Subject: Oscillating lawn sprinkler for next season

Hello,

We sell garden watering products through DIY stores and want an oscillating lawn sprinkler: a spray bar that rocks from side to side and waters a rectangle, driven only by the water. Our customers have lawns of up to about 200 m². We plan for 300,000 a year.

It has to work and reverse by itself from 2 to 4 bar, and pass a 6 bar pressure test. Many houses share one tap, so it may use no more than 20 L/min at 4 bar. The full sweep should be at least 100°. The owner sets each end of it separately, by hand, and can water one side alone. No setting should need more than 25 N, wet or dry, and it must stay where it was put.

It stands on the grass without pegs and lies in the sun all summer. Children will grab the bar while it runs, and that must not break it. Tap water brings grit and lime, so the owner must be able to rinse out the inlet and clear the jets.

The hose side takes the common 16 mm garden quick coupling. That fitting must unscrew from a G 3/4 thread, since some markets use their own.

For the shelf and the carton it may be 450 mm long without the hose coupling, 140 mm wide and 100 mm high, in any setting, and weigh up to 0.5 kg.

Our manufacturing group and its suppliers cover die casting, sheet metal, rubber, plastics moulding and blow moulding, extrusion, turning, wire forming, plating and painting, and the usual ways of joining and assembly.

Kind regards

## Design

## What the water and the children do to it

- **Pressure.** The proof test is 6 bar, or 0.6 MPa, on everything from inlet to jets.
- **Flow.** The limit is 20 L/min at 4 bar.
- **Jet thrust.** 17 L/min leaving at 28 m/s pushes back with 0.28 kg/s × 28 m/s = 8 N. With the bar far over, this tries to tip the sprinkler.
- **Hands.** Someone will hold the bar while the turbine drives it, or twist it against the gears.

## Choosing the layout

| Choice | Taken | Alternative, and why it loses |
|---|---|---|
| Rocking drive | turbine and gears, reversed by a water valve at two stops | a crank: its arm sets the width of the sweep, and a second adjustment must shift the middle. The owner wants each end on its own |
| Fan | straight bar, leaning jets | a bowed bar: 60° over 180 mm needs a 24 mm bow, which straight cores can't form |
| Jets | 16 of 1.0 mm | 16 of 1.2 mm: 17 × 1.44 = 24 L/min, over the limit |
| Reduction | five meshes of 30:9, 412:1 | four of 41:9: the wheels reach 27.7 mm from the axis instead of 21.1, and the water's force on the drum's ends grows about 1.7 times |
| Sled | two moulded supports on two rails | one piece: bar and drive are 342 mm long, the gap between the arches 305 mm, so they could not go in |

The length adds up to 392 mm: 55 for the far support and cap, 180 for the jets, 31 for the bar's neck and 126 for drive and inlet.

## Sixteen jets from one tap

The jets have 16 × 0.785 = 12.6 mm². At 2 bar water leaves at 20 m/s. With a discharge factor of 0.8 that gives 12 L/min, and at 4 bar 17. The jets lean in steps of 4° from -30° to +30°. The bar's bore is at least 10 mm wide, so the last jet is fed as well as the first.

## A drum that walks round a fixed gear

Water enters through a fixed central tube. The gears sit in the drum on two 2 mm pins, each pinion driving the wheel on the other pin. The last pinion rolls round a gear on the tube and takes drum and bar with it.

The bypass disc opens at about 0.3 bar, where the port's jet runs at 7.6 m/s. It then pushes the held turbine with 0.16 kg/s × 7.6 m/s = 1.2 N at 8 mm, or 10 N mm. Times 412 that is 4 Nm before losses, too much for 0.6 mm module teeth. A clutch on the tube therefore slips at 0.2 to 0.3 Nm. With the drag of seals and washers I estimate 0.5 Nm at the gears.

Pressure pushes the drum off the tube with 0.6 MPa × 113 mm² = 68 N. The tube's head, the clutch's fingers and two steel washers carry it.

## Reversing without stalling half way

A valve moved slowly by the stop would pass a point with both ports half open, and the turbine would stand still. So the switch lever loads a spring first. Its plunger slides over the back of a rocker and throws it from one port to the other. The spring gives 3.3 N at rest and 4.3 N in the middle. Each port has 21 mm², more than all the jets together.

The lever can tilt 15° each way. I estimate the throw at 6 to 12° up to 4 bar.

Two rings with tabs carry the stops. They click round a fixed hub in steps of 7.5°. A lug on the drum meets the ring 10° past its tab and takes a hand's force off the lever.

## Standing on grass

The axis is 59 mm above the tips of the feet's teeth. With the bar 58° over, the jets push sideways with 6.4 N, which tips with 0.38 Nm. Weight and the jets' downward push give 8 N at 58 mm, or 0.46 Nm. The feet are therefore 118 mm wide at the inlet and 121 mm at the far end.

Sliding is worse: 6.4 N sideways on 8 N down asks for a friction coefficient of 0.8, more than plain plastic can count on in wet grass. Each support therefore has four blunt teeth, 5 mm long, under the outer walls of its feet. Sunk in, all eight press down with 8 N / 97 mm² = 0.08 MPa and sideways with 6.4 N / 230 mm² = 0.03 MPa, so ground that lets them in has to bear only about a third as much sideways. Before release they must hold in a pull test on wet grass, over soft and firm soil.

## Materials and processes at 300,000 a year

ASA stands the sun and welds to itself. Acetal slides well in water.

| Pieces | Material | Process | What it asks of the shape |
|---|---|---|---|
| Supports | ASA | injection moulding, side cores | feet hollow from below, their teeth along the same pull, 2.5 mm walls |
| Spray bar | ASA | moulding over long cores | tapered bore, cores that meet |
| Drum, turbine cover, port plate, inlet body | ASA | moulding along the axis | bosses and hooks along the pull; tongue, groove and key at the drum's seam; a side core for the eyes in the port plate's forks |
| Nozzle strip, sweep rings, end cap | ASA | moulding, straight pull | jet cones wider than their lean; spring arms and barbs open along the pull |
| Nipple | ASA | moulding, split cavity | grooves across the split |
| Turbine, gears, rocker, lever, plunger, bypass disc, needle plug | acetal | moulding | short teeth without draft, sunk gates |
| Central tube, clutch | acetal | moulding along the axis | no parting line under the tube's seals |
| Rails, bar cover | aluminium 6063-T6 | extruded, sawn, anodised | one section, 1 mm wall |
| Two springs | stainless 304 | coiled | seats at both ends, preload |

The four threads are cut after moulding, which keeps those moulds free of unscrewing cores.

## Bought parts

- ISO 2338 stainless pins: two 2 x 30 and one 2 x 10
- two DIN 988 shim rings, 12 x 18 x 1
- five EPDM O-rings
- a G 3/4 filter washer with 0.5 mm mesh, finer than the jets

## Building it from the drum outward

1. Put seals, washer and tube into the drum, then lever, spring and plunger, the pins and the gears.
2. Snap the rocker into the port plate and the plate into the drum. Add turbine, bypass disc and its spring.
3. Weld strip to bar and bar to turbine cover; press in the turbine's pin. Weld the cover to the drum and slide on the aluminium cover.
4. Add rings, inlet body, tube seal and washer. Snap on the clutch; a wall on the port plate backs the tube.
5. Snap the drive into its support. Press in the rails, press on the far support and pinch the rails' ends oval.
6. Add cap, filter and nipple. Test for leaks and reversal.

## Check against the brief

| Target | Verdict |
|---|---|
| 450 x 140 x 100 mm | met: 392 x 121 x 94, with a ring's tab upright |
| 0.5 kg | met: 0.4 kg |
| 20 L/min at 4 bar | met: 17 |
| Sweep 100°, ends separate, one side alone | met: about 116°, and about 110° at low pressure; each stop reaches the middle |
| Reverses from 2 to 4 bar | to be tested: with every assumption at its worst the throw needs 14° at 4 bar, and the ring gives 14.5°. That leaves 0.13 mm at the lever's arm, so the tolerances from lever to lug must be added up first |
| 6 bar proof | to be tested: the drum's wall sees 0.6 × 21.5 / 3.05 = 4.2 MPa, the notch at its seam an estimated 18 |
| Setting up to 25 N, and it stays put | to be tested: estimated 5.5 to 8.5 N wet, 11 to 19 dry; a ring holds 160 N mm or more, tripping takes up to 130. A hand that turns the bar against a ring can still shift it; the buyer must say whether it may |
| Grabbed bar | to be tested: the clutch slips first; gear roots see an estimated 33 to 50 MPa |
| 16 mm coupling, G 3/4 | met: a 15.8 mm plug, on a nipple that unscrews from the inlet body's G 3/4 thread |
| Rinsing and clearing | met: nipple and end cap unscrew, and the cap's plug carries a needle with a 0.8 mm tip for the 1 mm jets |
| Stands without pegs | tipping met, 0.38 Nm against 0.46; sliding to be tested: the teeth must hold 6.4 N on wet grass |
| Sun all summer | to be tested: ASA and anodised aluminium suit it, but the needle plug's face is acetal and takes a UV-stabilised grade, which must pass a weathering test |
| 200 m² | to be tested: the jets' reach and spread, with 2 and with 4 bar at the inlet |
| 300,000 a year | not shown yet: the pieces are moulded, extruded, coiled or bought, which suits the number, but cavities and cycle times must be worked out, also for 1.2 million cut threads and 0.9 million welds a year |

Weak spots that stay open:

- At 6 bar the rocker may not throw; the brief asks for reversal up to 4.
- With 2 bar at the inlet instead of in the bar, flow drops to an estimated 10 to 11 L/min.
- Lever, plunger and rocker are all acetal, and rings and hub both ASA, so a life test must watch their wear.
- The lever's seal is squeezed by an estimated 27% on two sides at full tilt, and the nipple's by only 13% once stretched. Both glands must be worked out with their tolerances.
- The time for one pass depends on the flooded turbine's drag and must be measured.

design.py (build123d, millimetres) builds the pieces and their assembly, and ends with product, the parts list, where each made piece names the folder of its shop programs. Its other words: bodies: what moves as one, the first standing still; joins: how the copies of a body hold; joints: a tree, each at 0 in the pose drawn; holds_by: the pair that keeps a setting, or hand, or load; stops: copies that meet at the end of a range; couples: gears, screws, belts and cables; followers: pushed along until they touch; springs: their two ends; order: each copy with the way it comes from, and how far; show: about six seconds of the product at work; planet: wheels on a carrier; pushed: stays until it is moved on; bends: pressed aside as the other moves; yearly: how many are made in a year; spec: the ratings, loads, sizes and flows of such a product. Part 1 of 2:

FILE: design.py
"""Oscillating lawn sprinkler: a water turbine and four compound gears rock a bar of 16 jets between two set rings."""
from math import acos, asin, atan2, cos, degrees, radians, sin, tan

from build123d import *


CUT, KEEP = Mode.SUBTRACT, Mode.INTERSECT
BASE = (Align.CENTER, Align.CENTER, Align.MIN)
WALL, DRAFT, PLAY, AXIS_Z = 2.5, 1, 0.2, 54
SLOPE = tan(radians(DRAFT))

# Sled: x runs from the first jet toward the inlet
FOOT_H, FOOT_INNER, KNEE_Z, FOOT_LEAN, FLANK_LEAN = 26.5, 36, 31, 15, 33
BEVEL, HEEL_R, PANEL_H, PANEL_Y, PANEL_DEPTH = 3.5, 9, 18, 49.5, 1.1
TOOTH_L, TOOTH_T, TOOTH_H, TOOTH_DRAFT = 6, 2.2, 5, 2  # under the feet's rims; the sprinkler stands on their tips
BRACE_W, BRACE_H, BRACE_R, GROOVES, GROOVE_PITCH = 16, 24, 7, 6, 8
RAIL_D, RAIL_WALL, RAIL_Y, RAIL_Z, EYE_R = 8, 1, 45, 13, 6.5
RAIL_FROM, RAIL_TO, PINCH_L, PINCH, BULKHEADS, BULKHEAD_PITCH = -18, 222, 5.5, 0.9, 5, 4.2  # ends in the sockets
END_X, INLET_X = -34, 271.5  # the arches' inner faces at the height of the axis
END = dict(back=15, closed=False, toe=50, toe_r=16, knee=52, top=83, brace=36.5, panel=21, lobe=18, socket=RAIL_FROM - END_X)
INLET = dict(back=29, closed=True, toe=91, toe_r=26, knee=50.5, top=81.5, brace=83.5, panel=8, lobe=22, socket=INLET_X - RAIL_TO)

# Spray bar
JETS, JET_PITCH, JET_D, JET_STEP, NOZZLE_R, NOZZLE_FACE, FEED_D = 16, 12, 1, 4, 4, 3.7, 3.5  # 12 L/min with 2 bar in the bar, 17 with 4
BAR_END, BAR_NECK, COLLAR_T, COLLAR_R, JOURNAL_R = -38, 194, 2, 15.5, 9
SEAT_Z, BAND_Z, DROP = 8.7, 5.6, 2  # DROP: the outline's centre lies under the axis
STRIP_W, STRIP_T, STRIP_OVER, STRIP_PLAY, TONGUE_H = 11, 1.5, 6.5, 0.4, 0.6
SHELL_FROM, SHELL_TO, SHELL_R, SHELL_T, SHELL_EDGE, SHELL_RIBS = -11, 190, 11, 1, 128, 11
SHELL_PLAY = 0.6  # at each end, for sawing, shrinkage and frost
RIB_T, RIB_PITCH, GRIP_RIBS = 1.6, 2.9, 7
LATCH_W, LATCH_T, LATCH_BARB = 5, 1.3, 0.45
PLUG_D, PLUG_PITCH, PLUG_DRILL, PLUG_L, PLUG_SEAL, PLUG_FREE, PLUG_TAP, NEEDLE_L = 12, 1.5, 10.5, 27, 2.2, 3.5, 30, 5  # M12 x 1.5
CAP_L, CAP_R, HEAD_R, BRIDGE_W, CAP_TURN = 16, 9.5, 7.8, 4.5, 10
CATCH_Z, CATCH_Y = 1.5 - CAP_L, 7.3  # the cap's barbs

# Drive: z runs from the turbine cover's face toward the inlet
DRIVE_X, DRUM_R, SEAM_Z, DRUM_END = 211, 25, 14.5, 40.7
COVER_T, SPIGOT_R, SPIGOT_L, WELD_Z, TONGUE_R, RIDGE_H, SEAM_KEY = 3.5, 11.4, 8, 8.5, 23.8, 0.3, 5
PLATE_Z, PLATE_R, PLATE_BARB, GATE_FLAT, BORE_R, FLOOR_Z, FLOOR_RISE, FLOOR_T = 12, 22.35, 0.3, 0.6, 21.5, 37.6, 3.4, 3.8
MODULE, PRESSURE_ANGLE, PINION, WHEEL, SHIFT, BACKLASH, GEARS = 0.6, 25, 9, 30, 0.25, 0.22, 4
GEAR_Z, LEVEL, FACE_W, HEAD_W, GATE_R, PIN_D, PIN_TIGHT, PIN_L, PIN_Z, BOSS_R, BOSS_FLAT, PAD_R = 16.6, 3.2, 2.6, 8, 5, 2, 0.06, 30, 13.4, 2, 1.75, 4
PIN_R, PIN_ANGLES = (MODULE * (PINION + WHEEL) - PLAY) / 2, (60, 120)  # set close by the play that the load takes up
PINS = [Vector(PIN_R, 0).rotate(Axis.Z, a) for a in PIN_ANGLES]
TURBINE_R, VANES, NECK_R, PIVOT_Z, PIVOT_L, WEAR = 11, 10, 3.6, -2, 10, 0.8
HEAD_Z = GEAR_Z + GEARS * LEVEL + 0.3
WASHER_Z = HEAD_Z + HEAD_W
TUBE_D, TUBE_DRAFT, HEAD_HOLLOW, LOCK_Z, LOCK_R, TUBE_END, KEY_W, KEY_R = 12, 0.55, 5.3, 68, 5, 70.5, 3, 4.7
WASHER_D, WASHER_T, SEAL_W, ROTARY_W, ROTARY_R = 18, 1, 2.7, 3.1, 8.18  # DIN 988 rings and the tube's two glands
CLUTCH_Z, CLUTCH_W, CLUTCH_R, CLUTCH_ARM, CLUTCH_TEETH, CLUTCH_CLICK, PRELOAD = 58, 7, 10.6, 1.15, 36, 0.45, 0.25
VALVE_Y, PORT_X, PORT_D, JET_AIM = -15.5, 4.3, 5.2, 20
ROCKER_Z, ROCKER_DROP, ROCKER_L, ROCKER_W, ROCKER_T, ROCKER_TILT, ROCKER_PIN, EAR_T, FORK_CATCH = 21.5, 3, 17.5, 8, 2, 8, 2, 1.2, 0.3
LEVER_Z, LEVER_D, LEVER_TILT, ARM_L, TRUNNION_D, YOKE_Y, YOKE_T, YOKE_H = 36.5, 4, 15, 17, 2.4, 4.85, 1.1, 3.6
NOSE_R, PLUNGER_L, PLUNGER_FLOOR, PLUNGER_SEAT, PLUNGER_TRAVEL, STEM_D, TOGGLE_D, TOGGLE_WIRE = 1.2, 12.4, 1.8, 5.5, 1.8, 3, 6.4, 0.5
REACH = ((LEVER_Z - ROCKER_Z) * cos(radians(ROCKER_TILT)) + ROCKER_DROP - NOSE_R) / cos(radians(LEVER_TILT + ROCKER_TILT))  # lever's pivot to plunger's nose
TOGGLE_L = REACH - YOKE_H - PLUNGER_SEAT
BYPASS_X, BYPASS_D, DISC_R, DISC_T, LIFT = 16, 7, 4.3, 1.4, 2
SPRING_D, SPRING_WIRE, SPRING_L = 5, 0.4, PLATE_Z - DISC_T - COVER_T

# Sweep rings: angles from the tab
RING_Z, RING_W, RING_R, RING_IN, RING_RIBS, RING_PLAIN, TAB_H, TAB_SET = 50.6, 9.6, 26.2, 24.1, 137, 10, 8.5, 45
WEB_T, TAB_MIN, TAB_MAX, OVERRUN, POST_R, POST_T, POST_HALF = 3, -7.5, 52.5, 10, 20.5, 4, 15
SWEEP = TAB_MAX + OVERRUN  # the drum's lug meets a ring OVERRUN past its tab
THROW = SWEEP - 4.5  # where the rocker snaps over, with the water on
HUB_R, HUB_TEETH, CLICK, PAWL_R, PAWL_T, PAWL_SPAN, PAWL_TIPS = 10.5, 48, 0.6, 12.4, 2.6, 65, (210, 22.5)

# Inlet
HUB_Z, FILTER_Z, FILTER_T, FILTER_FREE, BARREL_R = 47.2, 66, 2.65, 3, 16
SOCKET_Z = CLUTCH_Z - WASHER_T
FACE_Z = INLET_X - DRIVE_X
REAR_Z = FACE_Z + INLET["back"]
BARREL_END = REAR_Z + 1
FLANGE_R, HOOK_R, HOOK_W, HOOK_Z, BARB = 23.5, 24, 8, REAR_Z + 0.3, 0.7
G34_D, G34_PITCH, G34_DRILL, G34_DEPTH = 26.44, 1.814, 24.5, 20.5  # G 3/4 pipe thread
NIPPLE_FROM, NIPPLE_TO, NIPPLE_NECK, NIPPLE_FLANGE, NIPPLE_AF = 4.5, 18, 11.9, BARREL_END - FILTER_Z - FILTER_T, 24
QUICK_Z, QUICK_R, QUICK_L, QUICK_SEAL = 35, 7.9, 22, 17  # 16 mm garden quick-connect plug


def polar(r, angle):
    return r * cos(radians(angle)), r * sin(radians(angle))


def turned(points, mode=Mode.ADD, at=Location()):
    """Revolves a section of (r, z) or (r, z, corner radius) about the Z of at."""
    with BuildSketch(Plane.XZ) as section:
        Polygon(*[p[:2] for p in points], align=None)
        for r, z, radius in [p for p in points if len(p) == 3]:
            fillet(section.vertices().sort_by_distance((r, z, 0))[0], radius)
    with BuildPart() as body:
        revolve(section.sketch, Axis.Z)
    add(at * body.part, mode=mode)


def boss(r0, z0, r1, z1, mode=Mode.ADD, at=Location()):
    turned([(0, z0), (r0, z0), (r1, z1), (0, z1)], mode, at)


def plain_tube(outer, inner, length):
    with BuildPart() as tube:
        turned([(inner / 2, 0), (outer / 2, 0), (outer / 2, length), (inner / 2, length)])
    return tube.part


def sector(r0, r1, start, end):
    """Part of a ring; angles from +Y."""
    with BuildSketch() as sketch:
        with BuildLine():
            outer, inner = [CenterArc((0, 0), r, 90 + start, end - start) for r in (r1, r0)]
            Line(inner @ 0, outer @ 0)
            Line(inner @ 1, outer @ 1)
        make_face()
    return sketch.sketch


def click_teeth(tip, root, count):
    """Vee teeth, with a root on +X."""
    Polygon([polar(tip if k % 2 else root, k * 180 / count) for k in range(2 * count)], align=None)


def weld_ridge(r, z):
    """An energy director that points to -Z. It is drawn as moulded, inside the face that it melts into."""
    turned([(r - RIDGE_H, z), (r - 0.03, z - RIDGE_H), (r + 0.03, z - RIDGE_H), (r + RIDGE_H, z)])


def drafted(r, length):
    """What is left of a radius after that length of the least draft."""
    return r - length * tan(radians(TUBE_DRAFT))


def stop_post(angle, root, tip):
    """A post that a slot's end in each ring meets."""
    with BuildPart() as post:
        with BuildSketch(Plane.XY.offset(root)):
            add(sector(POST_R - POST_T / 2, POST_R + POST_T / 2, angle - POST_HALF - 0.3, angle + POST_HALF + 0.3))
        extrude(amount=tip - root, taper=DRAFT)
    return post.part


def gear_outline(teeth, shift):
    """Involute teeth with flared roots, the first on +X."""
    pitch, angle = MODULE * teeth / 2, radians(PRESSURE_ANGLE)
    addendum, dedendum = (0.85, 1.35) if shift > 0 else (1, 1.2)
    base, root, tip = pitch * cos(angle), pitch + MODULE * (shift - dedendum), pitch + MODULE * (shift + addendum)
    involute = lambda r: degrees(tan(acos(base / r)) - acos(base / r))
    thick = 90 / teeth + degrees((MODULE * shift * tan(angle) - BACKLASH / 4) / pitch)
    low = max(base + 0.01, root + 0.15)
    flank = [(r, thick + involute(pitch) - involute(r)) for r in (low, (low + tip) / 2, tip)]
    foot, crest, step = flank[0][1] + degrees(0.12 / root), flank[2][1], 360 / teeth
    with BuildSketch() as sketch:
        with BuildLine():
            for a in [k * step for k in range(teeth)]:
                for side in (-1, 1):
                    Line(polar(root, a + side * foot), polar(low, a + side * flank[0][1]))
                    ThreePointArc([polar(r, a + side * half) for r, half in flank])
                Line(polar(tip, a - crest), polar(tip, a + crest))
                Line(polar(root, a + foot), polar(root, a + step - foot))
        make_face()
    return sketch.sketch


# Sled

def face_x(z):
    """An arch's faces lean by their draft."""
    return (AXIS_Z - z) * SLOPE


def support_block(s, inset=0):
    """Arch and foot as one bevelled block, toe toward +X; inset gives the room inside."""
    knee, lean = s["knee"] - inset / cos(radians(20)), radians(FLANK_LEAN)
    apex, low, top = KNEE_Z + knee / tan(lean), -inset, FOOT_H - inset
    toe, back = s["toe"] - inset, s["back"] + (-inset if s["closed"] else inset)
    floor = knee + (KNEE_Z - low) * tan(radians(FOOT_LEAN))
    with BuildPart() as block:
        with BuildSketch(Plane.YZ) as front:
            Polygon((-floor, low), (floor, low), (knee, KNEE_Z), (0, apex), (-knee, KNEE_Z), align=None)
            fillet(front.vertices().group_by(Axis.Y)[1], 20)
            fillet(front.vertices().sort_by(Axis.Y)[-1], (apex - s["top"] + inset) / (1 / sin(lean) - 1))
        extrude(amount=100, both=True)
        with BuildSketch(Plane.XZ) as side:
            Polygon((-back - face_x(low), low), (toe + 2, low), (toe - 2, top), (face_x(top) - inset, top), (face_x(100) - inset, 100), (-back - face_x(100), 100), align=None)
            fillet(side.vertices().group_by(Axis.Y)[1].sort_by(Axis.X)[0], HEEL_R + inset)
        extrude(amount=100, both=True, mode=KEEP)
        fillet([e for e in block.edges() if e.center().X > toe - 1 and 5 < e.center().Z < 20], s["toe_r"] - inset)
        inner = [f for f in block.faces() if abs(f.normal_at().Y) < 1e-4 and f.bounding_box().min.Z > top - 0.1 and f.bounding_box().min.X > -1 - inset]
        edges = [e for f in inner for e in f.edges()]
        chamfer([e for e in edges if edges.count(e) == 1], BEVEL - 0.6 * inset)
    return block.part


def support_frame(s, inset=0):
    """The block, open between the two feet but for the round-topped brace."""
    with BuildPart() as window:
        with BuildSketch(Plane.XY.offset(-5)):
            with Locations((face_x(-5) - inset, 0)):
                Rectangle(100, 2 * (FOOT_INNER + inset), align=(Align.MIN, Align.CENTER))
        extrude(amount=50, taper=-DRAFT)
        with BuildSketch(Plane.XZ) as brace:
            with Locations((s["brace"], -6)):
                Trapezoid(BRACE_W + 2 - 2 * inset, BRACE_H + 6 - inset, 87, align=(Align.CENTER, Align.MIN))
            fillet(brace.vertices().group_by(Axis.Y)[-1], BRACE_R - inset)
        extrude(amount=50, both=True, mode=CUT)
    return support_block(s, inset) - window.part


def support_room(s):
    """The hollow under arch and feet, with a stop and a row of bulkheads for each rail, and the opening under the hub."""
    with BuildPart() as room:
        add(support_frame(s, WALL))
        with BuildSketch(Plane.XY.offset(4)):
            places = [-0.7] + [PINCH_L + 0.8 + k * BULKHEAD_PITCH for k in range(BULKHEADS)]
            with Locations([(s["socket"] + x, side * (FOOT_INNER + 13)) for x in places for side in (-1, 1)]):
                Rectangle(1.2, 24)
        extrude(amount=FOOT_H - 4, taper=-0.6, mode=CUT)
        with BuildSketch(Plane.YZ.offset(2)) as opening:
            w = FOOT_INNER - 1
            Polygon((-w - 0.6, -1), (w + 0.6, -1), (w, KNEE_Z), (w - 8, AXIS_Z - 10), (8 - w, AXIS_Z - 10), (-w, KNEE_Z), align=None)
            with Locations((0, AXIS_Z)):
                Circle(s["lobe"], mode=CUT)
            fillet(opening.vertices().filter_by_position(Axis.Y, KNEE_Z - 1, AXIS_Z), 2)
        extrude(amount=-s["back"] - 4)
    return room.part


def panel_recess(s, side):
    with BuildPart() as recess:
        with BuildSketch(Plane.XZ.offset(-side * PANEL_Y)) as outline:
            Polygon((s["panel"] - 6, 0), (100, 0), (100, PANEL_H), (s["panel"], PANEL_H), align=None)
            fillet(outline.vertices().group_by(Axis.Y)[-1].sort_by(Axis.X)[0], 4)
        extrude(amount=-side * 30)
        add(support_block(s, PANEL_DEPTH), mode=CUT)
    return recess.part


def rail_socket(s, side):
    """Tight in the bulkheads; it widens through the toe's wall to lead the rail in. The side panel ends in a sunk eye round it."""
    r, grip = RAIL_D / 2 - 0.04, PINCH_L + (BULKHEADS - 0.5) * BULKHEAD_PITCH
    at = Plane.YZ.location * Pos(side * RAIL_Y, RAIL_Z, s["socket"])
    with BuildPart() as socket:
        boss(EYE_R - 0.2, grip - 4, EYE_R + 0.7, 100, at=at)
        add(support_block(s, PANEL_DEPTH), mode=CUT)
        turned([(0, 0), (r, 0), (r, grip), (r + 0.25, grip + 8), (r + 0.25, 100), (0, 100)], at=at)
    return socket.part


def hub_hole(s):
    """A plain bearing for the bar; at the inlet, the seat for the barrel and the slots for its hooks."""
    with BuildPart() as hole:
        at = Plane.YZ.location * Pos(0, AXIS_Z)
        if s["closed"]:
            turned([(0, -32), (BARREL_R - 0.2, -32), (BARREL_R - 0.2, -15), (BARREL_R + 0.1, -15), (BARREL_R + 0.1, 0), (RING_R + 1, 0), (RING_R + 1, 1), (0, 1)], at=at)
            with BuildSketch(Plane.YZ):
                with Locations((HOOK_R - 1.4, AXIS_Z), (1.4 - HOOK_R, AXIS_Z)):
                    Rectangle(3, HOOK_W + PLAY)
            extrude(amount=-32)
        else:
            boss(JOURNAL_R + 0.15, -4, JOURNAL_R + 0.15, 2, at=at)
    return hole.part


def brace_groove():
    """A fine grip groove over the toe side of the brace's round top."""
    with BuildPart() as groove:
        with BuildSketch(Plane.YZ):
            Polygon((0, BRACE_R - 0.4), (0.8, BRACE_R + 0.4), (-0.8, BRACE_R + 0.4), align=None)
        revolve(axis=Axis.Y, revolution_arc=70)
    return groove.part


def foot_teeth(s):
    """Two blunt teeth under each foot's outer wall, where no panel thins it; they hold in the grass against the jets' push."""
    y = s["knee"] + KNEE_Z * tan(radians(FOOT_LEAN)) - 1.45
    with BuildPart() as teeth:
        with BuildSketch(Plane.XY.offset(1)):  # rooted 1 mm deep in the wall
            with Locations([(x - s["back"], side * y) for x in (7, 23) for side in (-1, 1)]):
                RectangleRounded(TOOTH_L, TOOTH_T, 0.8)
        extrude(amount=-TOOTH_H - 1, taper=TOOTH_DRAFT)
    return teeth.part


def make_support(s):
    groove = brace_groove()
    with BuildPart() as support:
        add(support_frame(s))
        add(support_room(s), mode=CUT)
        add(hub_hole(s), mode=CUT)
        with Locations((s["brace"] + 0.8, 0, BRACE_H - BRACE_R)), GridLocations(0, GROOVE_PITCH, 1, GROOVES):
            add(groove, mode=CUT)
        for side in (-1, 1):
            add(panel_recess(s, side), mode=CUT)
            add(rail_socket(s, side), mode=CUT)
        add(foot_teeth(s))
    return support.part


def make_end_support():
    return make_support(END)


def make_inlet_support():
    return make_support(INLET)


def make_rail():
    """Once it is pressed home, tongs pinch each end oval behind the foot's bulkheads, so that it can't pull out"""
    length = RAIL_TO - RAIL_FROM
    with BuildPart() as rail:
        for r, mode in ((RAIL_D / 2, Mode.ADD), (RAIL_D / 2 - RAIL_WALL, CUT)):
            for x, pinch in ((0, PINCH), (PINCH_L, 0), (length - PINCH_L, 0), (length, PINCH)):
                with BuildSketch(Plane.YZ.offset(x)):
                    Ellipse(r + pinch, r - pinch, rotation=90)
            loft(ruled=True, mode=mode)
    return rail.part


# Spray bar

ALONG_X = Plane.YZ.location
JET_X = [k * JET_PITCH for k in range(JETS)]
JET_LEAN = [(k - (JETS - 1) / 2) * JET_STEP for k in range(JETS)]
BORE_STEP = BAR_END + PLUG_TAP + 3
SPIGOT_X = DRIVE_X - SPIGOT_L - 0.5
BAR_BORE = [(PLUG_DRILL / 2 - 0.2, BORE_STEP), (7.1, BAR_NECK + 3), (9.2, SPIGOT_X), (SPIGOT_R - 0.05, SPIGOT_X), (SPIGOT_R + 0.05, DRIVE_X)]


def strip_seam(side, end):
    """The weld seam round the jets, so wide along its sides and at its ends"""
    length, width = JET_X[-1] + 9.5, 7.4
    with BuildSketch() as seam:
        with Locations((JET_X[-1] / 2, 0)):
            RectangleRounded(length + end, width + side, 1.5 + side / 2)
            RectangleRounded(length - end, width - side, 1.5 - side / 2, mode=CUT)
    return seam.sketch


def cross_rib(r):
    """A drafted disc across the bar, bevelled on the side from which the cover slides on."""
    with BuildPart() as rib:
        turned([(0, -RIB_T / 2), (r - 0.4, -RIB_T / 2), (r, 0), (r, RIB_T / 2), (0, RIB_T / 2)], at=ALONG_X)
        with BuildSketch(Plane.XZ):
            Rectangle(RIB_T, 30)
        extrude(amount=15, both=True, taper=DRAFT, mode=KEEP)
    return rib.part


def cover_latch():
    """The grip ribs, and under them a springy tongue that the cover slides over and that then catches its end."""
    catch, low = SHELL_FROM - SHELL_PLAY, 0.4 - SHELL_R
    places = [catch - RIB_T / 2 - k * RIB_PITCH for k in range(GRIP_RIBS)]
    root, top, barb, rib = places[-1], low + LATCH_T, -SHELL_R - LATCH_BARB, cross_rib(SHELL_R)
    with BuildPart() as latch:
        add([Pos(x, 0) * rib for x in places[:-1]])
        with BuildSketch(Plane.YZ):  # room for the tongue to bend
            Polygon((0, top + 1.2), (-12, top + 1.4), (-12, -12), (12, -12), (12, top + 1.4), align=None)
        extrude(amount=root, mode=CUT)
        add(Pos(root, 0) * rib)
        with BuildSketch(Plane.XZ):
            Polygon((root, low), (catch - 5, low), (catch - 1, barb), (catch, barb), (catch, top), (root, top), align=None)
        extrude(amount=LATCH_W / 2, both=True)
    return latch.part

def make_spray_bar(tapped=True):
    shoulder, collar = END_X + 1.5, DRIVE_X - COLLAR_T
    with BuildPart() as bar:
        turned([(0, BAR_END), (JOURNAL_R, BAR_END), (JOURNAL_R, shoulder), (8, shoulder), (9.2, BAR_NECK - 2), (11, BAR_NECK), (13.6, BAR_NECK + 7, 8), (14, collar, 0.5), (COLLAR_R, collar, 0.5), (COLLAR_R, DRIVE_X), (0, DRIVE_X)], at=ALONG_X)
        with BuildSketch(Plane.YZ.offset(shoulder)):  # top band
            with Locations((0, -DROP)):
                Circle(SHELL_R + SHELL_T)
            Polygon((0, BAND_Z - 0.3), (15, BAND_Z + 0.15), (15, 15), (-15, 15), (-15, BAND_Z + 0.15), align=None, mode=KEEP)
        extrude(amount=BAR_NECK + 1 - shoulder)
        with Locations((0, 0, -DROP)):  # the cover lies on the bearers, between the latch and two stop ribs
            add(cover_latch())
            add([Pos(SHELL_TO + SHELL_PLAY + RIB_T / 2 + k * RIB_PITCH, 0) * cross_rib(SHELL_R + SHELL_T) for k in range(2)])
            add([Pos(x + JET_PITCH / 2, 0) * cross_rib(SHELL_R) for x in JET_X[::2]])
        with BuildSketch(Plane.XY.offset(-0.7)):  # side fins
            Polygon((BAR_NECK - 3, -11.7), (collar + 0.6, 0.1 - COLLAR_R), (collar + 0.6, COLLAR_R - 0.1), (BAR_NECK - 3, 11.7), align=None)
        extrude(amount=1.4)
        with Locations((JET_X[-1] / 2, 0, SEAT_Z)):
            Box(JET_X[-1] + 2 * (STRIP_OVER + STRIP_PLAY), 20, 5, align=BASE, mode=CUT)
        extrude(Pos(0, 0, SEAT_Z) * strip_seam(1 + 1.5 * PLAY, 1 + 2 * STRIP_PLAY), amount=-TONGUE_H, mode=CUT)  # groove, with room for shrinkage and melt
        for x in JET_X:
            boss(FEED_D / 2 - 0.1, 0, FEED_D / 2, SEAT_Z, CUT, Pos(x, 0))
        r, seal, start, runout = PLUG_DRILL / 2, BAR_END + PLUG_SEAL, BAR_END + PLUG_FREE, BAR_END + PLUG_TAP
        socket = [(PLUG_D / 2, start), (PLUG_D / 2, runout), (r, runout), (r, BORE_STEP)] if tapped else [(r, start), (r - 0.3, BORE_STEP)]
        turned([(0, BAR_END), (7.55, BAR_END), (7.2, BAR_END + 0.6), (7.2, seal), (PLUG_D / 2 + 0.1, seal), (PLUG_D / 2 + 0.1, start), *socket, *BAR_BORE, (0, DRIVE_X)], CUT, ALONG_X)
        with BuildSketch(Plane.YZ.offset(SPIGOT_X)):  # key to the turbine cover
            with Locations((0, 0.7 - SPIGOT_R)):
                Rectangle(KEY_W, 2.6)
        extrude(amount=SEAM_KEY, taper=0.55)
    return bar.part


def jet_place(k):
    return Pos(JET_X[k], 0) * Rot(0, JET_LEAN[k], 0)

def make_nozzle_strip():
    with BuildPart() as passage:  # a cone that opens wider than the jets lean and runs right out to the orifice, so that it draws straight
        cone = tan(radians(JET_LEAN[-1] + 2.5))
        Sphere(2.4, rotation=(90, 0, 0))
        boss(JET_D / 2 + (NOZZLE_FACE - 1.4) * cone, 1.4, JET_D / 2 - 0.3 * cone, NOZZLE_FACE + 0.3)
    with BuildPart() as nozzle:
        Sphere(NOZZLE_R, rotation=(0, 90, 0))
        split(bisect_by=Plane.XY.offset(NOZZLE_FACE), keep=Keep.BOTTOM)
    with BuildPart() as strip:
        with BuildSketch():
            with Locations((JET_X[-1] / 2, 0)):
                Rectangle(JET_X[-1] + 2 * STRIP_OVER, STRIP_W)
        extrude(amount=STRIP_T)
        chamfer(strip.edges().filter_by(Axis.X).group_by(Axis.Z)[-1], 1)
        add([jet_place(k) * nozzle.part for k in range(JETS)])
        split(bisect_by=Plane.XY)
        add([jet_place(k) * passage.part for k in range(JETS)], mode=CUT)
        extrude(strip_seam(1, 1), amount=-TONGUE_H)
        extrude(Pos(0, 0, -TONGUE_H) * strip_seam(0.45, 0.45), amount=-RIDGE_H, taper=32)  # energy director, drawn as moulded
    return strip.part


def shell_section():
    """A C that is open to the top, with raised ribs along it."""
    outer = SHELL_R + SHELL_T
    with BuildSketch() as section:
        add(sector(SHELL_R, outer, 180 - SHELL_EDGE, 180 + SHELL_EDGE))
        with PolarLocations(outer - 0.5, SHELL_RIBS, 270 - 105, 210, endpoint=True):
            Circle(0.95)
        Circle(SHELL_R, mode=CUT)
    return section.sketch


def make_bar_cover():
    with BuildPart() as cover:
        with BuildSketch(Plane.YZ):
            add(shell_section())
        extrude(amount=SHELL_TO - SHELL_FROM)
    return cover.part


def cap_grooves():
    """In the plug's head, for the cap's barbs"""
    with BuildPart() as grooves:
        with BuildSketch(Plane.XY.offset(CATCH_Z)):
            with GridLocations(0, 2 * CATCH_Y + 1.9, 1, 2):
                Rectangle(4, 2)
        extrude(amount=-CATCH_Z, taper=-0.55)
    return grooves.part


def make_needle_plug():
    """Its head lies along -Z, its thread along +Z. The needle stands on a rib in the hollow shank"""
    with BuildPart() as plug:
        r, floor = PLUG_D / 2, 3.2 - CAP_L
        turned([(0, -CAP_L), (HEAD_R - 0.15, -CAP_L), (HEAD_R, 0), (r, 0), (r, PLUG_L - 0.8), (r - 1, PLUG_L), (4.1, PLUG_L), (3.73, floor, 0.8), (0, floor)])
        turned([(0, floor - 0.5), (1.5, floor - 0.5), (1.1, PLUG_L), (0.45, PLUG_L + 2.5), (0.4, PLUG_L + NEEDLE_L), (0, PLUG_L + NEEDLE_L)], at=Pos(3.6, 0))
        with Locations((0, 0, -CAP_L)):
            Box(20, BRIDGE_W, 1.5, align=BASE, mode=CUT)
        add(cap_grooves(), mode=CUT)
    return plug.part


def make_end_cap():
    with BuildPart() as cap:
        boss(CAP_R - 0.3, -CAP_L, CAP_R, -0.3)
        with BuildSketch(Plane.XY.offset(-0.3)):
            with PolarLocations(CAP_R, 6):
                RectangleRounded(2.4, 3.6, 0.8)
        extrude(amount=0.3 - CAP_L, taper=DRAFT)
        boss(HEAD_R - 0.1, -CAP_L, HEAD_R + 0.05, -0.3, CUT)
        with BuildSketch(Plane.YZ):  # barbs
            Polygon((CATCH_Y, CATCH_Z + PLAY), (HEAD_R, CATCH_Z + PLAY), (HEAD_R, CATCH_Z + 2.8), (CATCH_Y, CATCH_Z + 1), align=None)
            mirror(about=Plane.YZ)
        extrude(amount=1.7, both=True)
        with BuildSketch(Plane.XZ):  # bridge: it lies in the plug's slot and turns it
            Polygon((-CAP_R + 0.6, 1.5 - CAP_L), (-CAP_R + 0.6, -CAP_L), (-7, -CAP_L - 1.2), (7, -CAP_L - 1.2), (CAP_R - 0.6, -CAP_L), (CAP_R - 0.6, 1.5 - CAP_L), align=None)
        extrude(amount=(BRIDGE_W - PLAY) / 2, both=True)
        with Locations((0, 0, -CAP_L - 1.2)):
            Box(12, 2.4, 0.5, align=BASE, mode=CUT)
    return cap.part


# Drive

def make_turbine_cover():
    """The drum's tongue is welded to the floor of its groove; the water presses the port plate tight onto the groove's inner wall."""
    ledge = PLATE_R - PLATE_BARB - 0.15
    with BuildPart() as cover:
        turned([(9.4, -SPIGOT_L), (SPIGOT_R - 0.1, -SPIGOT_L), (SPIGOT_R, 0), (DRUM_R - 0.3, 0, 2.5), (DRUM_R, SEAM_Z), (TONGUE_R + 0.15, SEAM_Z), (TONGUE_R + 0.05, WELD_Z),
                (ledge + 0.05, WELD_Z), (ledge, PLATE_Z), (ledge - 1, PLATE_Z), (ledge - 1.1, COVER_T, 1.8), (11.5, COVER_T), (9.3, 0)])
        weld_ridge((SPIGOT_R + COLLAR_R) / 2, 0)
        for y, z, way in ((1 - SPIGOT_R, SEAM_KEY - SPIGOT_L, -1), (-DRUM_R, SEAM_Z - SEAM_KEY, 1)):  # notches for the keys of bar and drum
            with BuildSketch(Plane.XY.offset(z)):
                with Locations((0, y)):
                    Rectangle(KEY_W + 0.05, 3)
            extrude(amount=way * SEAM_KEY, taper=-0.55, mode=CUT)
        with BuildSketch():  # spider with the boss for the turbine's pin
            with PolarLocations(7, 3):
                Rectangle(10, 1.8)
        extrude(amount=COVER_T - 0.5)
        turned([(0, PIVOT_Z - 1.5), (2.5, PIVOT_Z - 1.5), (2.6, 0), (2.5, COVER_T), (0, COVER_T)])
        boss((PIN_D - PIN_TIGHT) / 2, PIVOT_Z, (PIN_D - PIN_TIGHT) / 2, COVER_T, CUT)
        boss(1.9, COVER_T, 1.3, COVER_T + (SPRING_L - LIFT) / 2, at=Pos(BYPASS_X, 0))
    return cover.part


def lever_mouth():
    """The flared hole above the lever's seal; an edge in it ends the lever's travel."""
    tilt, stop = radians(LEVER_TILT), DRUM_END + 1
    edge = drafted(LEVER_D / 2, stop - LEVER_Z) / cos(tilt) + (stop - LEVER_Z) * tan(tilt)
    return [(2.35, LEVER_Z + 0.8), (edge, stop), (edge + 0.8, stop + 3), (edge + 1, RING_Z + WEB_T), (0, RING_Z + WEB_T)]


def make_drive_body():
    """Its floor is a cone, which stands into the hollow of the first ring and bears 6 bar at about 12 MPa."""
    seal, hub, shoulder, bore, peak = WASHER_Z + WASHER_T, HUB_Z - 3 * PLAY, SEAM_Z + PLAY, PLATE_R + 0.05, FLOOR_Z + FLOOR_RISE
    with BuildPart() as body:
        turned([(tube_r(seal + ROTARY_W) + 0.1, seal + ROTARY_W), (ROTARY_R, seal + ROTARY_W, 0.4), (ROTARY_R, seal + 0.7), (ROTARY_R + 0.25, seal), (10.3, seal), (10.4, peak - 0.3, 0.6), (BORE_R, FLOOR_Z, 3), (BORE_R + 0.3, shoulder), (bore, shoulder),
                (bore + 0.1, WELD_Z), (TONGUE_R, WELD_Z), (TONGUE_R + 0.1, SEAM_Z + 1), (DRUM_R, SEAM_Z + 1), (DRUM_R - 0.1, SEAM_Z + 7), (DRUM_R - 0.2, SEAM_Z + 7.1), (DRUM_R - 0.45, DRUM_END),
                (RING_IN - 0.8, DRUM_END), (BORE_R, FLOOR_Z + FLOOR_T), (9.4, peak + FLOOR_T, 1), (9.3, hub), (tube_r(hub) + 0.1, hub)])
        weld_ridge((bore + TONGUE_R) / 2, WELD_Z)
        with BuildSketch(Plane.XY.offset(SEAM_Z + 1)):  # key to the turbine cover
            with Locations((0, 0.85 - DRUM_R)):
                Rectangle(KEY_W + 0.05, 1.5)
        extrude(amount=-SEAM_KEY - 0.6, taper=0.55)
        with BuildPart(mode=Mode.PRIVATE) as barb:  # three barbs hold the port plate against the toggle spring until the drum is welded
            with BuildSketch(Plane.XZ):
                Polygon((bore + 0.3, WELD_Z + 0.3), (PLATE_R - PLATE_BARB, PLATE_Z - 0.7), (PLATE_R - PLATE_BARB, PLATE_Z - 0.35), (bore + 0.3, PLATE_Z + 0.3), align=None)
            revolve(axis=Axis.Z, revolution_arc=8)
        with PolarLocations(0, 3, -90 - 4):
            add(barb.part)
        with BuildPart(mode=Mode.PRIVATE) as post:  # half a boss, on the side away from the tube's teeth
            boss(BOSS_R + 0.2, GEAR_Z + GEARS * LEVEL, BOSS_R + 0.4, peak, at=Pos(PIN_R, 0))
            with BuildSketch(Plane.XY.offset(peak)):
                with Locations((PIN_R - 0.2, 0)):
                    Rectangle(8, 10, align=(Align.MIN, Align.CENTER))
            extrude(amount=-14, taper=DRAFT, mode=KEEP)
        add(post.part, rotation=(0, 0, PIN_ANGLES[0]))
        with BuildPart(mode=Mode.PRIVATE) as pad:  # a wide boss that runs into the hub, flush with the washer's seat
            boss(PAD_R, seal, PAD_R + 0.1, peak + 0.5, at=Pos(PIN_R, 0))
            boss(WASHER_D / 2, seal, WASHER_D / 2, peak + 0.5, CUT)
        for pin, angle in zip(PINS, PIN_ANGLES):  # each gear pin is pressed 2 d deep into a pad; a low boss outside backs its hole
            r, end = (PIN_D - PIN_TIGHT) / 2, PIN_Z + PIN_L
            add(pad.part, rotation=(0, 0, angle))
            boss(PAD_R - 0.5, end - 0.8, PAD_R - 1.2, end + 2, at=Pos(pin))
            turned([(0, PIN_Z), (r + 0.3, PIN_Z), (r + 0.1, seal), (r, seal + 0.3), (r, end), (0, end)], CUT, Pos(pin))
        with BuildSketch(Plane.XY.offset(DRUM_END)):  # saddle of the switch lever
            with Locations((0, VALVE_Y - 0.8)):
                Rectangle(9.6, 12.4)
            Circle(BORE_R + 1, mode=KEEP)
        extrude(amount=LEVER_Z - 1.2 - DRUM_END, taper=DRAFT)
        for side in (-1, 1):
            with BuildSketch(Plane.XZ.offset(side * YOKE_Y - VALVE_Y)):
                with Locations((0, LEVER_Z)):
                    r = (TRUNNION_D + PLAY) / 2
                    Circle(r)
                    Polygon((-r + 0.05, 0.3), (r - 0.05, 0.3), (r + 1.1, -4), (-r - 1.1, -4), align=None)
            extrude(amount=YOKE_T / 2 + 0.15, both=True, mode=CUT)
        with Locations((0, PLATE_R - 1, SEAM_Z)):  # notch for the port plate's key
            Box(KEY_W + PLAY, 2.3, 2.8, align=BASE, mode=CUT)
        add(stop_post(180, DRUM_END, RING_Z + WEB_T))  # this lug takes a hand's force off the lever
        turned([(0, 33), (3.5, 33), (3.5, LEVER_Z - 1.2), (3.2, LEVER_Z - 0.5), (3.17, LEVER_Z + 0.8), *lever_mouth()], CUT, Pos(0, VALVE_Y))
    return body.part


def make_port_plate():
    """Hidden in the drive: two ports with a jet guide each, the rocker's seats and snap forks, the bypass, and a wall that backs the central tube while the clutch is snapped on."""
    with BuildPart() as plate:
        boss(PLATE_R, PLATE_Z, PLATE_R, SEAM_Z)
        split(bisect_by=Plane.YZ.offset(GATE_FLAT - PLATE_R))  # a flat keeps the gate's pip off the drum's bore
        with BuildSketch(Plane.XY.offset(PLATE_Z)):
            with Locations(Pos(PORT_X, VALVE_Y) * Rot(0, 0, -JET_AIM)):
                r = PORT_D / 2 + 0.1
                Circle(r + 1.4)
                with Locations((0, 1)):
                    Rectangle(2 * r + 2.8, 2)
                with Locations((r + 0.7, 4)):
                    Rectangle(1.4, 8)
                with Locations((0, 5)):
                    SlotCenterToCenter(10, 2 * r, rotation=90, mode=CUT)
            with Locations((0, VALVE_Y)):
                Rectangle(2.4, 4.6)
            mirror(about=Plane.YZ)
        extrude(amount=COVER_T + PLAY - PLATE_Z, taper=0.7)
        tilt, half, flat = radians(ROCKER_TILT), ROCKER_L / 2 - 1, 1
        apex = ROCKER_Z - (ROCKER_DROP + ROCKER_T) / cos(tilt)
        eave, ridge = apex - half * tan(tilt), apex - flat * tan(tilt) - 0.04  # the ridge is cut down, so that the rocker turns on its pins alone
        with BuildSketch(Plane.XZ.offset(-VALVE_Y)):
            Polygon((-half, SEAM_Z), (half, SEAM_Z), (half, eave), (flat, ridge), (-flat, ridge), (-half, eave), align=None)
        extrude(amount=ROCKER_W / 2 + 2 * PLAY, both=True)
        with BuildSketch(Plane.XY.offset(SEAM_Z)):
            with Locations([(0, VALVE_Y + side * (ROCKER_W / 2 + PLAY + 0.8)) for side in (-1, 1)]):
                Rectangle(4.6, 1.6)
        extrude(amount=ROCKER_Z + 2 - SEAM_Z, taper=0.55)
        with BuildSketch(Plane.XZ.offset(-VALVE_Y)):
            with Locations((0, ROCKER_Z + PLAY / 2)):
                throat, slit = ROCKER_PIN / 2 - FORK_CATCH, ridge - ROCKER_Z
                Circle((ROCKER_PIN + PLAY) / 2)
                Polygon((-0.45, slit), (0.45, slit), (0.5, -0.8), (throat, 0), (throat, 1), (throat + 0.5, 2), (-throat - 0.5, 2), (-throat, 1), (-throat, 0), (-0.5, -0.8), align=None)
        extrude(amount=6, both=True, mode=CUT)
        with BuildSketch(Plane.XY.offset(SEAM_Z)):
            add(sector(5.7, 7.6, 145, 215))
        extrude(amount=HEAD_Z - PLAY - SEAM_Z, taper=DRAFT)
        for side in (-1, 1):
            boss(PORT_D / 2 + 0.1, PLATE_Z, PORT_D / 2, ROCKER_Z, CUT, Pos(side * PORT_X, VALVE_Y))
        for level, pin in enumerate(PINS):  # the rim centres the plate; these clearance holes only steady the pins' tips
            top, r = GEAR_Z + level * LEVEL - PLAY, (PIN_D + PLAY) / 2
            boss(BOSS_R + 0.15, SEAM_Z, BOSS_R + 0.1, top, at=Pos(pin))
            turned([(0, PIN_Z - 0.3), (r, PIN_Z - 0.3), (r, top - 0.6), (r + 0.4, top), (0, top)], CUT, Pos(pin))
        with BuildSketch(Plane.XY.offset(SEAM_Z)):  # a flat on the taller boss lets the first wheel's teeth pass
            with Locations(PINS[1] + (BOSS_FLAT, 0)):
                Rectangle(1, 2 * BOSS_R, align=(Align.MIN, Align.CENTER))
        extrude(amount=2 * LEVEL, taper=-0.55, mode=CUT)
        with Locations((0, PLATE_R - 1, SEAM_Z)):
            Box(KEY_W, 1.8, 2, align=BASE)
        boss(NECK_R + 0.12, PLATE_Z, NECK_R + 0.12, SEAM_Z, CUT)
        boss(BYPASS_D / 2, PLATE_Z, BYPASS_D / 2, SEAM_Z, CUT, Pos(BYPASS_X, 0))
    return plate.part


def make_turbine():
    """It stands and runs on a stainless pin, and may wear down by WEAR before anything else touches. Its pinion stays short of the second wheel when it slides back against the port plate."""
    disc, end, foot, floor, bore = PLATE_Z - 1.8, GEAR_Z + LEVEL - 0.7, COVER_T + WEAR, PIVOT_Z + PIVOT_L, (PIN_D + PLAY) / 2
    with BuildPart() as turbine:
        turned([(0, floor), (bore, floor), (bore, foot + 0.7), (bore + 0.6, foot), (2.6, foot), (2.7, disc), (TURBINE_R, disc), (TURBINE_R, disc + 1.2), (NECK_R, disc + 1.2), (NECK_R, SEAM_Z + PLAY), (0, SEAM_Z + PLAY)])
        with BuildSketch(Plane.XY.offset(disc)):
            with PolarLocations(TURBINE_R - 2.85, VANES):
                Rectangle(5.5, 1.3)
        extrude(amount=foot - disc, taper=DRAFT)
        with BuildSketch(Plane.XY.offset(SEAM_Z + PLAY)):
            add(gear_outline(PINION, SHIFT))
        extrude(amount=end - SEAM_Z - PLAY)
        boss(0.95, floor + 2, 1.1, end, CUT)
    return turbine.part


def make_gear(length=2 * LEVEL - 0.1):
    with BuildPart() as gear:
        boss(BOSS_R, 0, BOSS_R, 0.3)
        with BuildSketch(Plane.XY.offset(0.3)):
            add(gear_outline(WHEEL, -SHIFT))
        extrude(amount=FACE_W)
        with BuildSketch(Plane.XY.offset(0.3 + FACE_W)):
            add(gear_outline(PINION, SHIFT))
        extrude(amount=length - 0.3 - FACE_W)
        Hole((PIN_D + PLAY) / 2)
        boss(1.5, 0.3, 1.1, 0.7, CUT, Pos(GATE_R, 0))  # a dimple sinks the gate's pip
    return gear.part


def make_output_gear():
    """Its long pinion carries the drum's whole torque."""
    teeth, end, bore = LEVEL + HEAD_W - 0.4, LEVEL + HEAD_W + WASHER_T + 0.1, (PIN_D + PLAY) / 2
    with BuildPart() as gear:
        add(make_gear(teeth))
        turned([(bore, teeth), (BOSS_R, teeth), (BOSS_R - 0.1, end), (bore + 0.1, end)])
    return gear.part


def tube_r(z):
    return drafted(TUBE_D / 2, z - WASHER_Z)


def keyways():
    with BuildPart() as ways:
        with BuildSketch(Plane.XY.offset(CLUTCH_Z - PLAY)):
            with GridLocations(0, 2 * KEY_R + 30, 1, 2):
                Rectangle(KEY_W + 0.1, 30)
        extrude(amount=TUBE_END - CLUTCH_Z + PLAY, taper=-TUBE_DRAFT)
    return ways.part


def make_central_tube():
    """The clutch holds it still and snaps into its neck; the output gear walks round its head."""
    neck, lip = CLUTCH_Z + 2.5, LOCK_Z + 1
    with BuildPart() as tube:
        with BuildSketch(Plane.XY.offset(HEAD_Z)):
            add(gear_outline(WHEEL, -SHIFT))
        extrude(amount=HEAD_W)
        turned([(0, WASHER_Z), (TUBE_D / 2, WASHER_Z), (tube_r(neck), neck), (LOCK_R, LOCK_Z - 0.5), (LOCK_R, LOCK_Z), (tube_r(LOCK_Z), LOCK_Z), (tube_r(lip), lip), (LOCK_R, TUBE_END), (0, TUBE_END)])
        add(keyways(), mode=CUT)
        hollow = HEAD_Z + HEAD_HOLLOW
        turned([(0, HEAD_Z), (5.3, HEAD_Z), (5.2, hollow, 0.8), (3.9, hollow), (3.55, TUBE_END), (0, TUBE_END)], CUT)
    return tube.part


def make_clutch():
    """Keyed on the tube. Four fingers butt against the tube's lip and take the water's thrust; four pawls, drawn free, click in the inlet body and slip at about 0.2 Nm; with the seals' drag a jam then loads the gears with 0.5 Nm."""
    bore, hub, outer, tooth, length = tube_r(CLUTCH_Z) + 0.1, 7.3, 9.8, 70, LOCK_Z - CLUTCH_Z
    with BuildPart() as finger:
        with BuildSketch(Plane.XZ):
            Polygon((bore, 2), (hub, 2), (LOCK_R + 1.2, length), (LOCK_R + 0.1, length), align=None)
        revolve(axis=Axis.Z)
        extrude(Pos(0, 0, 2) * sector(3, 9, -29, 29), amount=length, taper=TUBE_DRAFT, mode=KEEP)
    with BuildPart() as half:
        for shape in (sector(outer - CLUTCH_ARM, outer, -tooth - 7, tooth + 7), sector(bore, outer - 0.3, -12, 12)):
            extrude(shape, amount=CLUTCH_W, taper=TUBE_DRAFT)
        with BuildSketch():
            with Locations(Rot(0, 0, tooth), Rot(0, 0, -tooth)):
                Polygon((0, CLUTCH_R + PRELOAD), (-1.2, outer - 0.3), (0, outer - 0.7), (1.2, outer - 0.3), align=None)
            with Locations((0, KEY_R + 1.1)):
                Rectangle(KEY_W, 2)
        extrude(amount=CLUTCH_W, taper=TUBE_DRAFT)
        for side in (-1, 1):
            add(finger.part, rotation=(0, 0, side * 55))
    with BuildPart() as clutch:
        turned([(bore, 0), (hub, 0), (hub, 2), (bore, 2)])
        with PolarLocations(0, 2):
            add(half.part)
        turned([(CLUTCH_R - 0.4, 0), (CLUTCH_R + 0.4, 0), (CLUTCH_R + 0.4, 1)], CUT)  # lead-in
    return clutch.part

def make_rocker():
    """It shuts one port or the other. Its back hangs under its pivot, the origin, so that it stays seated until the plunger is well past the middle, and is then thrown ever harder."""
    with BuildPart() as rocker:
        with BuildSketch(Plane.XY.offset(-ROCKER_DROP)):
            RectangleRounded(ROCKER_L, ROCKER_W, 2.5)
        extrude(amount=-ROCKER_T)
        with BuildPart(mode=Mode.PRIVATE) as ear:
            with BuildSketch(Plane.XZ.offset(-ROCKER_W / 2)):
                Polygon((-2.8, -ROCKER_DROP), (2.8, -ROCKER_DROP), (1.3, 0), (-1.3, 0), align=None)
                Circle(1.3)
            extrude(amount=EAR_T)
            with BuildSketch(Plane.XZ.offset(-ROCKER_W / 2)):
                Circle(ROCKER_PIN / 2)
            extrude(amount=-1.7)
        with PolarLocations(0, 2):
            add(ear.part)
    return rocker.part


def make_switch_lever():
    """Arm toward +Z, the plunger's stem toward -Z. A yoke puts the pivot, the origin, in the plane of the O-ring, whose squeeze so stays even."""
    r, end, bridge = LEVER_D / 2, PLUNGER_FLOOR + PLUNGER_TRAVEL - REACH, -YOKE_H / 2
    with BuildPart() as lever:
        turned([(0, end), (STEM_D / 2 - 0.3, end), (STEM_D / 2, end + 0.3), (drafted(STEM_D / 2, end + YOKE_H + 0.3), -YOKE_H), (TOGGLE_D / 2, -YOKE_H), (TOGGLE_D / 2, 1 - YOKE_H), (drafted(r, bridge), bridge),
                (drafted(r, ARM_L - 0.8), ARM_L - 0.8), (r - 0.6, ARM_L), (0, ARM_L)])
        with BuildSketch(Plane.YZ):
            Rectangle(2 * YOKE_Y + YOKE_T, YOKE_H, align=(Align.CENTER, Align.MAX))
            Rectangle(2 * YOKE_Y - YOKE_T, -bridge, align=(Align.CENTER, Align.MAX), mode=CUT)
        extrude(amount=TRUNNION_D / 2, both=True)
        with GridLocations(0, 2 * YOKE_Y, 1, 2):
            Cylinder(TRUNNION_D / 2, YOKE_T, rotation=(90, 0, 0))
    return lever.part


def make_plunger():
    """A long thimble on the lever's stem, inside its spring; the origin is the centre of its round nose."""
    bore, outer, flange = (STEM_D + PLAY) / 2 - 0.02, TOGGLE_D / 2 - TOGGLE_WIRE - 0.1, TOGGLE_D / 2 + 0.1
    with BuildPart() as plunger:
        Sphere(NOSE_R)
        turned([(0, 0), (NOSE_R - 0.05, -0.2), (outer - 0.1, PLUNGER_FLOOR), (outer - 0.05, PLUNGER_SEAT - 1), (flange, PLUNGER_SEAT - 0.8), (flange, PLUNGER_SEAT), (outer, PLUNGER_SEAT),
                (drafted(outer, PLUNGER_L - PLUNGER_SEAT), PLUNGER_L), (drafted(bore, PLUNGER_FLOOR - PLUNGER_L), PLUNGER_L), (bore, PLUNGER_FLOOR), (0, PLUNGER_FLOOR)])
    return plunger.part


def make_toggle_spring():
    return plain_tube(TOGGLE_D, TOGGLE_D - 2 * TOGGLE_WIRE, TOGGLE_L)


def make_bypass_disc():
    """Its seat face is z = 0; three fins guide it in the port."""
    with BuildPart() as disc:
        turned([(0, -DISC_T - (SPRING_L - LIFT) / 2), (1.7, -DISC_T - (SPRING_L - LIFT) / 2), (1.9, -DISC_T), (DISC_R, -DISC_T), (DISC_R, 0), (0, 0)])
        with BuildSketch():
            with PolarLocations(0, 3):
                Rectangle(BYPASS_D, 1.1, align=(Align.MIN, Align.CENTER))
            Circle((BYPASS_D - PLAY) / 2, mode=KEEP)
        extrude(amount=LIFT + 1)
    return disc.part

def make_bypass_spring():
    return plain_tube(SPRING_D, SPRING_D - 2 * SPRING_WIRE, SPRING_L)


def make_sweep_ring():
    """The two rings are alike and lie face to face at z = 0. One slot's end trips the lever, the next stops the drum's lug; two pawls, drawn free, click on the hub and slip at about 8 N on the tab. Their arms stand off the hub, so that neither is drawn into its teeth when they are dry."""
    arm = RING_Z - LEVER_Z
    trip = 180 + OVERRUN + 0.5 - degrees(atan2(arm * tan(radians(LEVER_TILT)), -VALVE_Y) + asin(drafted(LEVER_D / 2, arm) / VALVE_Y))
    with BuildPart() as ring:
        turned([(HUB_R + PLAY, 0), (HUB_R + PLAY, -WEB_T), (RING_IN - 0.15, -WEB_T, 0.8), (RING_IN, -RING_W), (RING_R - 0.1, -RING_W), (RING_R + 0.05, -1.2), (RING_R + 0.5, -1), (RING_R + 0.5, 0)])
        with BuildPart(mode=Mode.PRIVATE) as rib:
            with BuildSketch(Plane.XY.offset(-0.9)):
                with Locations((RING_R, 0)):
                    RegularPolygon(0.45, 4)
            extrude(amount=-7, taper=0.6)
        with PolarLocations(0, RING_RIBS, 90 + RING_PLAIN, 360 - 2 * RING_PLAIN, endpoint=True):
            add(rib.part)
        with BuildSketch() as slots:
            start, stop, r0, r1 = 180 - TAB_MAX - SWEEP - POST_HALF - 4, 180 + OVERRUN, POST_R - POST_T / 2 - 0.6, POST_R + POST_T / 2 + 0.4
            add(sector(-VALVE_Y - 2.5, -VALVE_Y + 2.5, start, trip))
            add(sector(r0, r1, start, stop + POST_HALF))
            add(sector(r0, r1, -TAB_MAX - POST_HALF, POST_HALF - TAB_MIN))
            for tip in PAWL_TIPS:
                way = 1 if tip > 180 else -1
                add(sector(HUB_R, PAWL_R + PAWL_T + 1.4, *sorted((tip - way * 11, tip + way * PAWL_SPAN))))
                add(sector(PAWL_R, PAWL_R + PAWL_T, *sorted((tip - way * 4, tip + way * (PAWL_SPAN + 1)))), mode=CUT)
                fillet([slots.vertices().sort_by_distance(polar(r, 90 + tip + way * PAWL_SPAN))[0] for r in (PAWL_R, PAWL_R + PAWL_T)], 0.8)
        extrude(amount=-WEB_T, mode=CUT)
        with BuildSketch():  # the pawls' teeth
            with Locations([Rot(0, 0, tip) for tip in PAWL_TIPS]):
                Polygon((0, HUB_R - CLICK - PRELOAD), (1.3, HUB_R + 0.5), (1.3, PAWL_R), (0.7, PAWL_R + 1), (-0.7, PAWL_R + 1), (-1.3, PAWL_R), (-1.3, HUB_R + 0.5), align=None)
        extrude(amount=-WEB_T)
        with BuildSketch(Plane.XZ.rotated((0, 0, trip)).offset(VALVE_Y)):  # relieved, so that both rings meet the lever at z = 0
            Polygon((0.5, 0), (0, 0), (-1, -WEB_T), (0.5, -WEB_T), align=None)
        extrude(amount=2.45, both=True, mode=CUT)
        with BuildPart(mode=Mode.PRIVATE) as tab:
            with BuildSketch(Plane.YZ) as outline:
                Polygon((RING_R - 0.5, 0), (RING_R - 0.5, -RING_W), (RING_R + TAB_H, 0.6 - RING_W), (RING_R + TAB_H, RING_W - 0.6), (RING_R + 1.1, RING_W), (RING_R + 0.9, 0), align=None)
                chamfer(outline.vertices().group_by(Axis.X)[-1], 1.5)
            extrude(amount=2, both=True)
            with BuildSketch():
                with Locations((0, RING_R + TAB_H / 2 - 0.2)):
                    RectangleRounded(3.4, TAB_H + 0.2, 1)
            extrude(amount=RING_W, both=True, taper=0.7, mode=KEEP)
        add(tab.part)
    return ring.part


# Inlet

def make_inlet_body(tapped=True):
    """Hidden in the inlet arch: toothed hub, flange with the rings' stop post, two snap hooks, toothed socket for the clutch, G 3/4 socket."""
    shoulder, r, runout = RING_Z + WEB_T + 0.3, G34_DRILL / 2, BARREL_END - G34_DEPTH
    socket = [(r, runout), (G34_D / 2, runout), (G34_D / 2, BARREL_END)] if tapped else [(r + 0.12, BARREL_END)]
    with BuildPart() as body:
        turned([(0, shoulder), (12.5, shoulder), (BARREL_R, shoulder + WALL), (BARREL_R + 0.1, FACE_Z - WALL), (FLANGE_R, FACE_Z - WALL), (FLANGE_R, FACE_Z), (BARREL_R, FACE_Z), (BARREL_R - 0.3, BARREL_END), (0, BARREL_END)])
        with BuildSketch(Plane.XY.offset(shoulder)):
            click_teeth(HUB_R, HUB_R - CLICK, HUB_TEETH)
        extrude(amount=HUB_Z - shoulder, taper=0.55)
        turned([(HUB_R - 1.1, HUB_Z), (HUB_R + 0.1, HUB_Z), (HUB_R + 0.1, HUB_Z + 1)], CUT)  # lead-in for the rings' pawls
        add(stop_post(0, FACE_Z - WALL, RING_Z - WEB_T))
        with BuildPart(mode=Mode.PRIVATE) as hook:
            with BuildSketch(Plane.XZ):
                Polygon((HOOK_R - 2.6, FACE_Z - WALL), (HOOK_R - 0.35, FACE_Z - WALL), (HOOK_R, HOOK_Z), (HOOK_R + BARB, HOOK_Z), (HOOK_R + BARB, HOOK_Z + 0.5), (HOOK_R - 0.6, HOOK_Z + 3), (HOOK_R - 1.8, HOOK_Z + 3), align=None)
            extrude(amount=HOOK_W, both=True)
            with BuildSketch(Plane.XY.offset(FACE_Z - WALL)):
                Rectangle(60, HOOK_W)
            extrude(amount=40, taper=0.6, mode=KEEP)
        with PolarLocations(0, 2):
            add(hook.part)
        seal = SOCKET_Z - SEAL_W
        turned([(0, HUB_Z), (tube_r(HUB_Z) + 0.1, HUB_Z), (tube_r(seal) + 0.1, seal), (7.45, seal), (7.45, SOCKET_Z - 0.9), (7.8, SOCKET_Z), (7.8, FILTER_Z), (r - 0.11, FILTER_Z), *socket, (0, BARREL_END)], CUT)
        with BuildSketch(Plane.XY.offset(FILTER_Z)):
            click_teeth(CLUTCH_R - CLUTCH_CLICK, CLUTCH_R, CLUTCH_TEETH)
        extrude(amount=SOCKET_Z - FILTER_Z, taper=0.55, mode=CUT)
    return body.part


NIPPLE_BORE = [(9.4, 0), (9.1, NIPPLE_FLANGE + 6), (4.7, QUICK_Z - 1), (4.45, QUICK_Z + QUICK_L)]
